People who picnic, hike or work outdoors, and those who buy them gifts, want one pocket tool that cuts bread, cheese and sausage and opens the wine. It is a folding knife with a corkscrew, in the manner of a regional country knife. It should look hand-worked and fill the hand.

Many owners have short nails or cold fingers and must still get the blade open. Some live where a locking blade may not be carried daily, so it must not lock. It must stay open while cutting and fold at a deliberate push. Neither tool may work loose in a pocket, nor may using one upset the other. The knife meets wine, fruit juice and wet hands, and is wiped clean rather than machine-washed.

This is a premium product: looks and feel come before cost, though cost still counts. The maker is a small cutlery workshop with saws, drills, milling machines, grinders, presses, soldering and polishing. Nearby firms offer forging, casting, stamping, laser and wire cutting, moulding, heat treatment and plating, and catalogue hardware is easy to get.

| Need | Target or limit |
|---|---|
| Yearly volume | 2,000 |
| Size, all folded | at most 135 × 40 × 16 mm |
| Mass | at most 160 g |
| Cutting edge | at least 75 mm |
| Push on the edge, 40 mm ahead of the handle | 200 N, no permanent set |
| Turning effort to fold the open blade | at least 0.3 N m to start, at most 1 N m at the peak |
| Point of the shut blade | at least 1 mm inside the handle |
| Wine corks | 38 to 54 mm long, in an 18.5 mm bore |
| Corkscrew's hold in the cork | at least 25 mm deep |
| Pull on the cork | 500 N, no permanent set |
| Corkscrew in use | within 5° of square to the grip |
| Force at its point to bring it out | 5 to 15 N |
| Life | 10,000 openings of each tool |

# The design

**What the loads ask for**

Two loads size the knife. A 200 N push on the edge, 40 mm ahead of the handle, acts about 49 mm from the blade's pivot and gives 9.8 N m. A tight cork pulls 500 N through the corkscrew's pivot. The rest is feel: the blade must resist 0.3 N m before it starts to fold, yet never need more than 1 N m.

**Where the corkscrew goes**

The corkscrew could lie beside the blade. With a 6.6 mm worm, a 3 mm blade slot, two 1.5 mm liners and scales of only 2 mm, that makes 16.6 mm, which is over the limit before any divider. I put it in a cutaway in the handle's back, above the shut blade. The handle then stays 14 mm thick and becomes the cross-grip of a T when the worm swings out. The price is a waist about 10 mm high under the worm. The butt rises again behind the worm's point and guards it.

The handle is 121 mm long and the blade shows 95.5 mm, with an 86 mm edge. The blade swings 170°, which puts its point 1.5 mm inside the butt. Its spine stands up to 11 mm out of the belly, so it can be pinched open without a nail; cold, wet fingers have yet to try it.

**Holding a blade that may not lock**

Friction at the pivot alone could hold it. At a friction of 0.2 and a mean radius of 4 mm on two faces, 0.3 N m needs a clamping force of about 190 N, which fades with wear and gives no snap. A spring on a cornered tang does better.

The tang has a round end of 5.7 mm radius and a flat 5.1 mm from the pivot. Their corner lies 2.5 mm behind the pivot. I estimate the spring's force at 150 N, so folding starts at 150 N × 2.5 mm = 0.38 N m. Friction of 0.2 at 5.1 mm adds 0.15 N m. A second corner, at 5.3 mm, pulls the blade shut. At about the same force it holds with 150 N × 2.1 mm = 0.3 N m, to be proved in a pocket.

The cutting load doesn't rest on that corner. The blade's shoulder butts on the end of the spring, 10 mm or more above the pivot, with at most 9.8 N m / 10 mm = 980 N. The 3 mm spring pin carries this in double shear at about 70 MPa.

When the blade shuts, a blunt kick lands on a pad of the spring 18 mm behind the pivot. The edge behind it stays 0.6 mm clear.

**Two springs, not one**

One leaf could serve both tools by rocking on the spring pin. The nose lies 20.5 mm ahead of that pin and the corkscrew's pivot 36.4 mm behind it. Lifting the nose 0.6 mm would drop a stiff leaf about 1.1 mm at the corkscrew, more than its whole 0.5 mm preload. Each tool therefore gets its own leaf, which turns on one pin and slides on another.

Letting the leaf turn also saves the back spring. At full lift its nose is 1.15 mm from its free place. A 3.2 mm deep leaf clamped at the pin would strain by 3 × 3.2 × 1.15 / (2 × 20.5²) = 1.3%. Free to turn, it bends behind the pin too. At an estimated 270 N, the moment 11 mm behind the pin is 270 × 20.5 × 18.5 / 29.5 = 3.5 N m. On a section 3 × 2.8 mm that is about 900 MPa, or 0.45% strain.

Both leaves are 420 stainless, hardened to about 48 HRC, where I expect a yield near 1,340 MPa. They are laser-cut and ground to 3 mm; stamping dies would not pay at 2,000 a year.

**The corkscrew and its pull**

A coiled wire would need a weld to a flat shank, right where the pull passes. I cut the whole corkscrew from 420 bar instead: the shank is milled and the worm thread-milled with a disc cutter, then the piece is hardened. The worm has 4.5 turns at a 6.2 mm pitch, 27.9 mm long, and clears the bottle's bore easily.

The shank's head has two flats 3 mm from the pivot on a 3.5 mm radius. With 130 N from its spring, the stowed corkscrew holds with 130 × 1.8 = 234 N mm, or 6 N at the point. After 95° of swing its back meets the tail of the back spring, and it stands square to the line from bolster to butt.

The pivot carries the cork's 500 N plus the spring's 130 N. On 2.6 mm in double shear that is 59 MPa.

**A handle built round a 6 mm core**

Two 1.5 mm liners of 304 stainless, laser-cut, lie against the 3 mm springs. Tang and shank are ground to 2.9 mm, so they run with 0.05 mm a side.

Solid 304 bolsters, 33 mm long, cover the blade's pivot. They are milled from bar and soldered on. The pivot is of the same steel and vanishes in the polish.

The scales are acetate, milled with shallow furrows like a horn's crust. Real horn varies and moves with damp. Epoxy holds them, helped by nickel silver pins, which are soft enough to peen without splitting the scales. The two scale pins on each side lie where the blade folds, so they end flush inside the liner.

**A blade with its forge skin**

Laser-cut sheet would be the cheaper blade at this volume. The buyer wants hand-worked looks, so I have it drop-forged in 420 and accept the die. Tang and plunge are milled, the blade is hardened to about 55 HRC and blackened, and tang, bore and bevels are ground bright. The flats taper from 2.6 mm at the heel to 2.1 mm at the point, thinner than the tang, so they clear the liners.

**Bought dowels of uncertain length**

One 3 × 6 mm and two 2.5 × 6 mm ISO 2338 stainless dowels carry the springs. Pressed into both liners, they also tie these together beside the corkscrew. Their length varies by ±0.25 mm and the liner sheet varies too, so a long dowel could hold the liners off the springs. The dowels therefore seat on the right bolster and scale, and the left ones have reliefs 0.6 mm deep.

**Putting it together**

1. Solder each bolster to its liner and ream the pivot hole through both.
2. Glue on the scales and peen the scale pins.
3. Press the dowels into the right side and lay on both springs.
4. Press on the left side and fit the tail pin.
5. Push the corkscrew in against its spring and fit its pivot.
6. Do the same with the blade.
7. Peen and dress the pins, polish and sharpen.

**Check against the brief**

| Target | Verdict |
|---|---|
| 2,000 a year | processes suit it; not costed, which is due before release |
| Folded size | met: 121 × about 32 × 14 mm, limit 135 × 40 × 16 mm |
| Mass | met: 137 g, limit 160 g |
| Edge | met: 86 mm, at least 75 mm asked |
| 200 N cutting push | shoulder force and spring pin worked above; to be tested for set |
| Folding effort | start 0.38 N m without friction, peak about 0.75 N m with it, both from an estimated spring force; to be tested |
| Point inside | met as drawn: 1.5 mm for 1 mm; 0.1 mm at the kick moves the point about 0.6 mm, so the kick must be ground to fit |
| Corks and bore | met: worm 6.6 mm across in 18.5 mm, and too short to pierce a 38 mm cork |
| Hold in the cork | met: 27.9 mm for 25 mm |
| 500 N pull | pivot 59 MPa; worm estimated at 800 MPa, to be tested |
| Square to the grip | met unloaded: 90°; the spring can't hold it under full pull, so the worm's axis must move (see below); then to be tested under full pull |
| Force to bring it out | 6 N without friction, up to about 13 N with it; to be tested |
| 10,000 openings | to be tested |
| Wine, juice, wet hands | not shown: the blackened forge skin can rust; to be tested in both liquids |

**What I accept, and what stays open**

- The back spring works hard. The first samples must be checked for set.
- The solid bolsters weigh about 15 g each and make the knife heavy for its size.
- The worm is slim and grips only about half of a 54 mm cork, so an old cork may tear. Old corks must be drawn before release; if they tear, the worm must be longer.
- Open: the worm's axis passes 1.5 mm beside its pivot, so a 500 N pull turns the corkscrew towards stowed with 0.75 N m, against 0.23 N m from its spring. The axis must move onto the pivot, and the waist and its leaf drop to make room.
- The tang's 0.05 mm a side leaves no room for a careless final peening, so that is done over shims.
- The nickel silver pins will tarnish.

design.py (build123d, millimetres) builds the pieces and their assembly, and ends with product, the parts list, where each made piece names the folder of its shop programs. Its other words: bodies: what moves as one, the first standing still; joins: how the copies of a body hold; joints: a tree, each at 0 in the pose drawn; holds_by: the pair that keeps a setting, or hand, or load; lifted: off the floor for this move; stops: copies that meet at the end of a range; order: each copy with the way it comes from, and how far; show: about six seconds of the product at work; set: formed after fitting; bends: pressed aside as the other moves; yearly: how many are made in a year; spec: the ratings, loads, sizes and flows of such a product.

FILE: design.py
from functools import cache
from math import cos, pi, radians, sin, sqrt, tan

from build123d import *


# x runs toward the butt, y toward the back; z = 0 is the middle plane. Outlines are lists of (x, y, corner radius).
SPRING_T, LINER_T, SCALE_T = 3, 1.5, 4
TANG_T = SPRING_T - 0.1  # springs, tang and shank are ground to thickness, so that blade and corkscrew run free between the liners
CORE = SPRING_T / 2 + LINER_T
HALF = CORE + SCALE_T
LEFT, RIGHT = 1, -1

# Handle
BACK = [(-8, 9.8, 0), (37, 8.9, 200), (63, 11.3, 18), (69, 9, 3), (71.5, 3.4, 2.5)]
BUTT = [(99.5, -1.3, 2.5), (103, 3.6, 2), (110, -1.4, 20), (116.2, -10.3, 5), (112.4, -16.1, 7), (106.3, -18.3, 2)]
BELLY = [(97, -10, 25), (73, -7.3, 100), (37, -10.2, 130), (17, -8.9, 130), (-8, -10.8, 0)]
FRONT_X, FRONT_Y, FRONT_R = -5.7, 0.5, 21  # the bolster's convex front
JOINT_X, JOINT_SLANT = 27.5, 13  # where bolster and scale meet
JOINT = Plane((JOINT_X, 0, 0), z_dir=Vector(1, 0).rotate(Axis.Z, JOINT_SLANT))
CROWN_W, EDGE_R = 13.5, 1.8  # half width of the oval that the sides are shaped to, and their rounded edge
FURROWS = [(46, 0.5), (51, 1), (56, 1.5), (67, 2), (75, -1), (80, -2), (86, -3.5), (96, -5.5), (102.5, -7), (112, -9)]
FURROW_R, FURROW_DEPTH, FURROW_SLANT = 5, 0.35, 12  # the ripples of the horn's crust, cut as even furrows

# Rivets, as set: the wire is 0.1 thinner, and peening swells it tight in liners, bolsters and scales
PIVOT, PIVOT_D, PIVOT_HEAD = (3.5, -2.9), 3.4, 4.4  # of the bolsters' steel, so that it vanishes in the polish
SCREW_PIVOT, TAIL_PIN, PIN_D, PIN_HEAD = (60.4, 7.9), (107.8, -6.9), 2.6, 3.3  # soft, and barely spread, to spare the scales
SCALE_PINS = [(39.5, 0), (91.5, -4.7)]  # they end flush inside the liner, since the shut blade lies behind them
PLAY, SINK_ANGLE, FOOT_ANGLE = 0.1, 60, 90

# Stainless ISO 2338 dowels carry the springs. Pressed into both liners, they also tie these together beside the corkscrew
SPRING_PIN, SPRING_PIN_D = (24, 5.9), 3
BACK_REST, SCREW_REST, REST_D, TIGHT = (53.5, 6.9), (43, 2.9), 2.5, 0.02
LINER_HOLES = [(SPRING_PIN, SPRING_PIN_D - TIGHT), (BACK_REST, REST_D - TIGHT), (SCREW_REST, REST_D - TIGHT), (SCREW_PIVOT, PIN_D), (TAIL_PIN, PIN_D)]
END_ROOM, RELIEF_W, RELIEF_D = 0.6, 4, 3  # the dowels seat on the right bolster and scale; the left ones are relieved, so that a long dowel can't hold the liners apart
DRILL_POINT = 0.3 * RELIEF_D

# The ridge of the sides as (x, y, height)
RIDGE = [(-9, 0, 3.2), (15, 0, 3.8), (*SCALE_PINS[0], SCALE_T), (60, 1.5, SCALE_T), (*SCALE_PINS[1], SCALE_T), (105, -7.5, 3.9), (118, -11, 3.2)]

# Blade
SWING = 170
EDGE = [(-101.2, -7.8, 0), (-88.5, -15.5, 42), (-66, -17, 120), (-15, -11.3, 0)]  # point to heel
RUN_OUT = tuple(2 * a - b for a, b in zip(EDGE[0][:2], EDGE[1])) + (0,)  # the bevel runs on past the point
HUMP, SHOULDER = (-30.5, 9.4, 15), (-3.6, 9.7, 0)
TAPER_X, HEEL_T, POINT_T = EDGE[-1][0], 2.6, 2.1  # the forged flats: thinner than the tang, to clear the liners when shut
TANG_X, TANG_SLOPE = -5, 0.3  # where and how steeply they rise to the tang
BEVEL, LAND = 10, 0.04  # degrees a side, and the width of the edge; the forge skin ends in an even line
PLUNGE = 45  # the slope by which the bevel runs out at the heel
TANG_R, OPEN_FLAT, SHUT_FLAT = 5.7, 5.1, 5.3  # from the pivot to the tang's round end, and the height above the pivot of the corners that hold it open and shut
KICK, ROOT_R = 18, 1.6  # from the pivot to the kick that stops the shut blade; root of the shoulder

# Corkscrew: one piece, cut from the solid. Its sizes run from its pivot, x along the worm
WORM_TILT, SCREW_SWING = -9.5, 95  # open, it stands square to the line from bolster to butt, which falls by 4.5 degrees
SCREW_PLACE = Location((*SCREW_PIVOT, 0), (0, 0, WORM_TILT))
CAM_R, SHANK_FLAT = 3.5, 3  # the shank's round head, and the two flats on it that hold it shut and open
SHANK_L = 8.2  # to the neck
WORM_X, WORM_Y, PITCH, TURNS = 10.7, 1.5, 6.2, 4.5  # the axis at the first crest; right-handed
WIRE, NECK, POINT = (1.55, 1.75, 2.15), (1.1, 2.2, 1.3), (2.4, 0.15, 0.2)  # ovals across the axis: centre from it, radial and tangential half axis
NECK_L, WORM_L, POINT_L = WORM_X - SHANK_L, PITCH * TURNS, 3.8  # the wire is round outside, but fills in to the axis, where the cutter runs out

# Blade and corkscrew each have a leaf of their own, so that neither slackens the other. A leaf turns on one pin and slides on its rest.
# Both are drawn free, as they are made; fitted, they lie flush with the liners
NOSE_Y, SEAT_Y = PIVOT[1] + OPEN_FLAT, SCREW_PIVOT[1] - SHANK_FLAT
NOSE_BITE, SEAT_BITE = 0.55, 0.5  # preload: the free leaves stand so far into tang and shank
NOSE_DROP, NOSE_LAND, NOSE_RELIEF = 0.8, 7, 0.3  # the free nose lies so far under the back; it meets the shoulder above the relief
PAD, PAD_Y = (20.2, 22.2), NOSE_Y - 0.1  # from, to and free height: the kick lands here, and the edge behind it stays clear
STEP_Y = 10.7  # the top corner of the tail, which stops the open corkscrew
STEP_X = SCREW_PIVOT[0] - CAM_R / cos(radians(SCREW_SWING - 90)) - (STEP_Y - SCREW_PIVOT[1]) * tan(radians(SCREW_SWING - 90))
TAIL_Y, TIP_Y = BACK_REST[1] + REST_D / 2, SCREW_REST[1] + REST_D / 2
BACK_SPRING = [(SHOULDER[0], SHOULDER[1] - NOSE_DROP, 0), (SHOULDER[0], NOSE_LAND, 0), (SHOULDER[0] + NOSE_RELIEF, NOSE_Y - NOSE_BITE, 2),
               (8, NOSE_Y - NOSE_BITE, 1), (10, 6.8, 2.5), (19, 5.8, 3), (PAD[0], PAD_Y, 0.8), (PAD[1], PAD_Y, 1), (23, 2.8, 1),
               (25.7, 2.8, 2.5), (28.7, 5.8, 7), (43, 7.2, 60), (51, TAIL_Y, 5), (STEP_X, TAIL_Y, 0), (STEP_X, STEP_Y, 0), (38, 9.2, 200)]
TIP_X, SEAT_END = SCREW_REST[0] - 2, 67.5
SCREW_SPRING = [(TIP_X, -20, 0), (TIP_X, SEAT_Y + SEAT_BITE, 0), (SEAT_END, SEAT_Y + SEAT_BITE, 4), (71.5, 3.9, 15), (99.5, -1.1, 2.5), *BUTT[1:]]
BLADE_WELL = [(0, TIP_Y, 0), (SCREW_REST[0] + 2, TIP_Y, 10), (59, 2.4, 30), (70, 1.5, 40), (85, -1, 60), (98, -5, 25), (117, -20, 0), (0, -25, 0)]


def rounded(points, close=False):
    """Lines through the points, with each corner's radius."""
    return FilletPolyline([p[:2] for p in points], radius=[p[2] for p in (points if close else points[1:-1])], close=close)


def region(points):
    with BuildSketch(mode=Mode.PRIVATE) as sketch:
        with BuildLine():
            rounded(points, close=True)
        make_face()
    return sketch.sketch


def on_tang(x, y):
    """Where a point of the shut blade, given from the pivot, lies when the blade is open."""
    p = Vector(x, y).rotate(Axis.Z, -SWING) + Vector(PIVOT)
    return p.X, p.Y


@cache
def handle_outline():
    with BuildSketch(mode=Mode.PRIVATE) as sketch:
        with Locations((FRONT_X + FRONT_R, FRONT_Y)):
            Circle(FRONT_R)
            Rectangle(120, 2 * FRONT_R, align=(Align.MIN, Align.CENTER))
        add(region(BACK + BUTT + BELLY), mode=Mode.INTERSECT)
    return sketch.sketch


@cache
def grip():
    """The left bolster and scale as they are shaped together: an oval crown with rounded edges."""
    with BuildPart(mode=Mode.PRIVATE) as part:
        for x, y, height in RIDGE:
            with BuildSketch(Plane.YZ.offset(x)):
                with Locations((y, CORE)):
                    Ellipse(CROWN_W, height)
        loft()
        extrude(Pos(Z=CORE) * region(BACK + BUTT + BELLY), HALF, dir=(0, 0, 1), mode=Mode.INTERSECT)
        crown = part.faces().sort_by(SortBy.AREA)[-1]
        fillet([e for e in crown.edges() if e.center().X > FRONT_X], EDGE_R)
        with BuildSketch():
            with Locations((FRONT_X + FRONT_R, FRONT_Y)):
                Rectangle(2 * FRONT_R, 2 * FRONT_R, align=(Align.MAX, Align.CENTER))
                Circle(FRONT_R, mode=Mode.SUBTRACT)
        extrude(amount=2 * HALF, mode=Mode.SUBTRACT)
    return part.part


def face_height(at):
    return grip().find_intersection_points(Axis((*at, 2 * HALF), (0, 0, -1)))[0][0].Z


def rivet(d, head, top, bottom, foot_angle=SINK_ANGLE):
    """A pin with a countersunk head at each end, running on past both faces; it cuts its own seats."""
    lip, flare, foot_flare = (head - d) / 2, tan(radians(SINK_ANGLE / 2)), tan(radians(foot_angle / 2))
    with BuildPart(mode=Mode.PRIVATE) as part:
        with BuildSketch(Plane.XZ):
            Polygon((0, bottom - 1), (head / 2 + foot_flare, bottom - 1), (d / 2, bottom + lip / foot_flare),
                    (d / 2, top - lip / flare), (head / 2 + flare, top + 1), (0, top + 1), align=None)
        revolve(axis=Axis.Z)
    return part.part


def through_pin(at, d, head):
    return Pos(*at) * rivet(d, head, face_height(at), -face_height(at))


def scale_pin():
    return rivet(PIN_D, PIN_HEAD, HALF, SPRING_T / 2, FOOT_ANGLE)


def furrow(at):
    """The plane across a furrow, about its centre."""
    return Plane((*at, face_height(at) - FURROW_DEPTH + FURROW_R), z_dir=Vector(0, 1).rotate(Axis.Z, -FURROW_SLANT))


def make_blade():
    """Forged, with its black skin left above the bevels."""
    open_corner = (PIVOT[0] + sqrt(TANG_R**2 - OPEN_FLAT**2), NOSE_Y)
    shut_corner = on_tang(-sqrt(TANG_R**2 - SHUT_FLAT**2), SHUT_FLAT)
    with BuildPart() as part:
        with BuildSketch():
            with BuildLine():
                RadiusArc(shut_corner, open_corner, -TANG_R)
                rounded([(*open_corner, 0), (SHOULDER[0], NOSE_Y, ROOT_R), SHOULDER, HUMP, *EDGE,
                         (*on_tang(KICK, OPEN_FLAT), 0), (*on_tang(KICK / 2, OPEN_FLAT - 0.5), 20), (*shut_corner, 0)])
            make_face()
            with Locations(PIVOT):
                Circle((PIVOT_D + PLAY) / 2, mode=Mode.SUBTRACT)
        extrude(amount=TANG_T / 2)
        with BuildSketch(Plane.XZ):
            Polygon((EDGE[0][0] - 1, POINT_T / 2), (TAPER_X, HEEL_T / 2), (TANG_X, HEEL_T / 2), (TANG_X + 1 / TANG_SLOPE, HEEL_T / 2 + 1), (EDGE[0][0] - 1, TANG_T), align=None)
        extrude(amount=20, both=True, mode=Mode.SUBTRACT)
        with BuildLine():
            edge = rounded([RUN_OUT, *EDGE[1:]])
        with BuildSketch(Plane(edge @ 1, z_dir=edge % 1, x_dir=(edge % 1).rotate(Axis.Z, 90))) as bevel:
            rise = tan(radians(BEVEL))
            Polygon((-1, LAND / 2 - rise), (10, LAND / 2 + 10 * rise), (-1, LAND / 2 + 10 * rise), align=None)
        sweep(path=edge, mode=Mode.SUBTRACT)
        extrude(bevel.sketch, HEEL_T, dir=edge % 1 + Vector(0, 0, tan(radians(PLUNGE))), mode=Mode.SUBTRACT)
        mirror(about=Plane.XY)
    return part.part


def make_back_spring():
    """Its nose presses on the tang with 150 N and stops the open blade; the pad stops the shut one, and the tail the open corkscrew."""
    with BuildPart() as part:
        with BuildSketch():
            add(region(BACK_SPRING))
            with Locations(SPRING_PIN):
                Circle((SPRING_PIN_D + PLAY) / 2, mode=Mode.SUBTRACT)
        extrude(amount=SPRING_T / 2, both=True)
    return part.part


def make_corkscrew_spring():
    """Its seat presses under the shank with 130 N, and its tail spaces the liners at the butt."""
    with BuildPart() as part:
        with BuildSketch():
            add(region(SCREW_SPRING))
            add(region(BLADE_WELL), mode=Mode.SUBTRACT)
            with Locations(TAIL_PIN):
                Circle((PIN_D + PLAY) / 2, mode=Mode.SUBTRACT)
        extrude(amount=SPRING_T / 2, both=True)
    return part.part


def make_left_liner():
    with BuildPart() as part:
        extrude(Pos(Z=SPRING_T / 2) * handle_outline(), LINER_T, dir=(0, 0, 1))
        for at, d in [(PIVOT, PIVOT_D), *LINER_HOLES]:
            with Locations(at):
                Hole(d / 2, CORE)
        with Locations(*SCALE_PINS):
            add(scale_pin(), mode=Mode.SUBTRACT)
    return part.part


def plain_bolster():
    with BuildPart() as part:
        add(grip())
        split(bisect_by=JOINT, keep=Keep.BOTTOM)
        add(through_pin(PIVOT, PIVOT_D, PIVOT_HEAD), mode=Mode.SUBTRACT)
    return part.part


def plain_scale():
    with BuildPart() as part:
        add(grip())
        split(bisect_by=JOINT, keep=Keep.TOP)
        with Locations([furrow(at) for at in FURROWS]):
            Cylinder(FURROW_R, 2 * CROWN_W, mode=Mode.SUBTRACT)
        add([through_pin(at, PIN_D, PIN_HEAD) for at in (SCREW_PIVOT, TAIL_PIN)], mode=Mode.SUBTRACT)
        with Locations(*SCALE_PINS):
            add(scale_pin(), mode=Mode.SUBTRACT)
    return part.part


def make_left_bolster():
    with BuildPart() as part:
        add(plain_bolster())
        with BuildSketch(Plane.XY.offset(CORE)):
            SlotCenterPoint((JOINT_X, SPRING_PIN[1]), SPRING_PIN, RELIEF_W)
        extrude(amount=END_ROOM, mode=Mode.SUBTRACT)
    return part.part


def make_left_scale():
    with BuildPart() as part:
        add(plain_scale())
        with Locations((*BACK_REST, CORE + END_ROOM), (*SCREW_REST, CORE + END_ROOM)):
            Cylinder(RELIEF_D / 2, END_ROOM, align=(Align.CENTER, Align.CENTER, Align.MAX), mode=Mode.SUBTRACT)
            Cone(RELIEF_D / 2, 0, DRILL_POINT, align=(Align.CENTER, Align.CENTER, Align.MIN), mode=Mode.SUBTRACT)
    return part.part


def make_right_liner():
    return mirror(make_left_liner(), Plane.XY)


def make_right_bolster():
    return mirror(plain_bolster(), Plane.XY)


def make_right_scale():
    return mirror(plain_scale(), Plane.XY)


def dressed_pin(at, d, head):
    """A through pin as peened; dressing it flush and the last polish of the handle are bench work"""
    with BuildPart() as part:
        with Locations(-Vector(at)):
            add(grip())
        Cylinder(head, CORE, align=(Align.CENTER, Align.CENTER, Align.MIN))
        add(through_pin(at, d, head).moved(Pos(-Vector(at))), mode=Mode.INTERSECT)
        mirror(about=Plane.XY)
    return part.part


def make_blade_pivot():
    return dressed_pin(PIVOT, PIVOT_D, PIVOT_HEAD)


def make_corkscrew_pivot():
    return dressed_pin(SCREW_PIVOT, PIN_D, PIN_HEAD)


def make_tail_pin():
    return dressed_pin(TAIL_PIN, PIN_D, PIN_HEAD)


def make_scale_pin():
    with BuildPart() as part:
        add(scale_pin())
        split(bisect_by=Plane.XY.offset(SPRING_T / 2), keep=Keep.TOP)
        split(bisect_by=Plane.XY.offset(HALF), keep=Keep.BOTTOM)
    return part.part


def dowel(d):
    with BuildPart() as part:
        Cylinder(d / 2, 2 * CORE, align=(Align.CENTER, Align.CENTER, Align.MIN))
        chamfer(part.edges().filter_by(GeomType.CIRCLE), d / 10)
    return part.part


def make_spring_pin():
    return dowel(SPRING_PIN_D)


def make_rest_pin():
    return dowel(REST_D)


def worm_oval(x, count=24):
    """Points round the wire, x past the first crest: the neck eases into the coil, and this tapers to the point."""
    neck, point = max((NECK_L - x) / (2 * NECK_L), 0) ** 2, max(1 - (WORM_L - x) / POINT_L, 0) ** 1.5
    centre, radial, tangential = (w + (n - w) * neck + (p - w) * point for w, n, p in zip(WIRE, NECK, POINT))
    angles = [2 * pi * k / count for k in range(count + 1)]
    return [Vector(x, centre + radial * cos(a), tangential * sin(a)).rotate(Axis.X, 360 * (x + NECK_L * neck) / PITCH) for a in angles]


def worm(steps=60):
    """Two flanks, lofted over lines that wind along the wire."""
    ovals = [worm_oval((NECK_L + WORM_L) * k / steps - NECK_L) for k in range(steps + 1)]
    lines = [Wire(Edge.make_spline(list(points), parameters=list(range(steps + 1)))) for points in zip(*ovals)]
    flanks = [Shell.make_loft(half).face() for half in (lines[:len(lines) // 2 + 1], lines[len(lines) // 2:])]
    return Solid(Shell(flanks + [Face(Wire([flank.edges().sort_by(Axis.X)[end] for flank in flanks])) for end in (0, -1)]))


def make_corkscrew():
    with BuildPart() as part:
        with BuildSketch():
            Circle(CAM_R)
            with Locations(Rot(Z=-WORM_TILT)):
                Rectangle(2 * SHANK_L, 2 * CAM_R, align=(Align.MIN, Align.CENTER))
            Rectangle(2 * SHANK_L, 2 * SHANK_L, mode=Mode.INTERSECT)
            with PolarLocations(SHANK_FLAT, 2, 270 - WORM_TILT - SCREW_SWING, SCREW_SWING, endpoint=True):
                Rectangle(CAM_R, 3 * SHANK_L, align=(Align.MIN, Align.CENTER), mode=Mode.SUBTRACT)
            Circle((PIN_D + PLAY) / 2, mode=Mode.SUBTRACT)
        extrude(amount=TANG_T / 2, both=True)
        with Locations((WORM_X, WORM_Y)):
            add(worm())
    return part.part


if __name__ == "__main__":
    middle = Location((0, 0, HALF))
    scale_rivet = make_scale_pin()
    assembly = Compound(children=[
        middle * make_right_liner(),  # Right liner-1
        middle * make_right_bolster(),  # Right bolster-1
        middle * make_right_scale(),  # Right scale-1
        middle * make_left_liner(),  # Left liner-1
        middle * make_left_bolster(),  # Left bolster-1
        middle * make_left_scale(),  # Left scale-1
        *[middle * Location(at, (turn, 0, 0)) * scale_rivet for turn in (180, 0) for at in SCALE_PINS],  # Scale pin
        middle * make_back_spring(),  # Back spring-1
        middle * make_corkscrew_spring(),  # Corkscrew spring-1
        middle * make_blade(),  # Blade-1
        middle * SCREW_PLACE * make_corkscrew(),  # Corkscrew-1
        middle * Location((*SPRING_PIN, -CORE)) * make_spring_pin(),  # Spring pin-1
        *[middle * Location((*at, -CORE)) * make_rest_pin() for at in (BACK_REST, SCREW_REST)],  # Rest pin
        middle * Location(PIVOT) * make_blade_pivot(),  # Blade pivot-1
        middle * Location(SCREW_PIVOT) * make_corkscrew_pivot(),  # Corkscrew pivot-1
        middle * Location(TAIL_PIN) * make_tail_pin(),  # Tail pin-1
    ])

UP, DOWN = [0, 0, 1], [0, 0, -1]
STAINLESS = {"material": "stainless steel 304", "finish": "stainless steel"}
SOFT = {"material": "nickel silver", "finish": "nickel"}
DOWEL = {"material": "stainless steel 303", "finish": "stainless steel"}
DOWELS = ["Spring pin-1", "Rest pin-1", "Rest pin-2"]
HARDENED = {"material": "stainless steel 420", "finish": "stainless steel"}
FORGED = {"material": "stainless steel 420", "finish": "blackened steel"}
HORN = {"material": "acetate", "finish": "#3d2418 plastic"}


def side_steps(side, way, pins):
    return [{"put": [f"{side} liner-1"]}, *({"put": copies, "from": way, "travel": 15} for copies in ([f"{side} bolster-1"], [f"{side} scale-1"], pins))]


product = {
    "name": "Folding knife with corkscrew",
    "yearly": 2000,
    "pieces": {
        "Blade": {"folder": "blade", **FORGED},
        "Back spring": {"folder": "back_spring", **HARDENED},
        "Corkscrew spring": {"folder": "corkscrew_spring", **HARDENED},
        "Corkscrew": {"folder": "corkscrew", **HARDENED},
        "Left liner": {"folder": "left_liner", **STAINLESS},
        "Right liner": {"folder": "right_liner", **STAINLESS},
        "Left bolster": {"folder": "left_bolster", **STAINLESS},
        "Right bolster": {"folder": "right_bolster", **STAINLESS},
        "Left scale": {"folder": "left_scale", **HORN},
        "Right scale": {"folder": "right_scale", **HORN},
        "Blade pivot": {"folder": "blade_pivot", **STAINLESS, "set": True},
        "Corkscrew pivot": {"folder": "corkscrew_pivot", **SOFT, "set": True},
        "Tail pin": {"folder": "tail_pin", **SOFT, "set": True},
        "Scale pin": {"folder": "scale_pin", **SOFT, "set": True},
        "Spring pin": {"bought": f"ISO2338 {SPRING_PIN_D}x{2 * CORE:g}", **DOWEL},
        "Rest pin": {"bought": f"ISO2338 {REST_D}x{2 * CORE:g}", **DOWEL},
    },
    "bodies": {"handle": ["Right liner-1"], "blade": ["Blade-1"], "corkscrew": ["Corkscrew-1"]},
    "joins": [
        *([pin, f"{side} liner-1", "press"] for pin in DOWELS for side in ("Left", "Right")),
        *([f"{side} bolster-1", f"{side} liner-1", "solder"] for side in ("Left", "Right")),  # silver-tin solder over the whole face
        *([f"{side} scale-1", f"{side} liner-1", "glue"] for side in ("Left", "Right")),  # epoxy
        *(["Blade pivot-1", f"{side} bolster-1", "stake"] for side in ("Left", "Right")),
        *([pin, f"{side} scale-1", "stake"] for pin in ("Corkscrew pivot-1", "Tail pin-1") for side in ("Left", "Right")),
        *([f"Scale pin-{n}", f"{side} {piece}-1", "stake"] for n, side in enumerate(("Right", "Right", "Left", "Left"), 1) for piece in ("liner", "scale")),
    ],
    "joints": [
        {"name": "fold", "type": "hinge", "on": "handle", "moves": "blade", "at": [*PIVOT, HALF], "axis": UP, "range": [0, SWING], "lifted": True, "holds_by": ["Back spring-1", "Blade-1"]},
        {"name": "corkscrew", "type": "hinge", "on": "handle", "moves": "corkscrew", "at": [*SCREW_PIVOT, HALF], "axis": UP, "range": [0, SCREW_SWING], "lifted": True, "holds_by": ["Corkscrew spring-1", "Corkscrew-1"]},
    ],
    "stops": [
        {"joint": "fold", "at": 0, "between": ["Blade-1", "Back spring-1"]},
        {"joint": "fold", "at": SWING, "between": ["Blade-1", "Back spring-1"]},
        {"joint": "corkscrew", "at": 0, "between": ["Corkscrew-1", "Corkscrew spring-1"]},
        {"joint": "corkscrew", "at": SCREW_SWING, "between": ["Corkscrew-1", "Back spring-1"]},
    ],
    "bends": [["Back spring-1", "Blade-1"], ["Corkscrew spring-1", "Corkscrew-1"]],  # stiff leaves, which tang and shank push 0.6 and 0.5 further aside; they keep their free shape here

    "order": [
        {"group": "right side", "steps": side_steps("Right", DOWN, ["Scale pin-1", "Scale pin-2"])},
        {"group": "left side", "steps": side_steps("Left", UP, ["Scale pin-3", "Scale pin-4"])},
        {"put": ["@right side"]},
        {"put": DOWELS, "from": UP, "travel": 15},
        {"put": ["Back spring-1", "Corkscrew spring-1"], "from": UP, "travel": 15},
        {"put": ["@left side"], "from": UP, "travel": 15},
        {"put": ["Tail pin-1"], "from": UP, "travel": 20},
        {"put": ["Corkscrew-1"], "from": [0, 1, 0], "travel": 20},  # pressed in against its spring until the pivot's pointed end enters
        {"put": ["Corkscrew pivot-1"], "from": UP, "travel": 20},
        {"put": ["Blade-1"], "from": [0, -1, 0], "travel": 25},  # likewise, with the handle in a press
        {"put": ["Blade pivot-1"], "from": UP, "travel": 20},
    ],
    "spec": {"size": [216, None, 2 * HALF], "grams": 137, "loads": [
        {"on": "Corkscrew-1", "newtons": 500, "way": list(Vector(1, 0).rotate(Axis.Z, WORM_TILT)), "at": list((SCREW_PLACE * Pos(WORM_X + 2 * PITCH, WORM_Y, HALF)).position)},  # a tight cork, along the worm
        {"on": "Blade-1", "newtons": 200, "way": [0, 1, 0], "at": [-45, -14, HALF]},  # cutting
    ]},
    "show": [{"move": {"fold": SWING}, "seconds": 1.8}, {"move": {"corkscrew": SCREW_SWING}, "seconds": 1.2},
             {"move": {"corkscrew": 0}, "seconds": 1.2}, {"move": {"fold": 0}, "seconds": 1.8}],
}
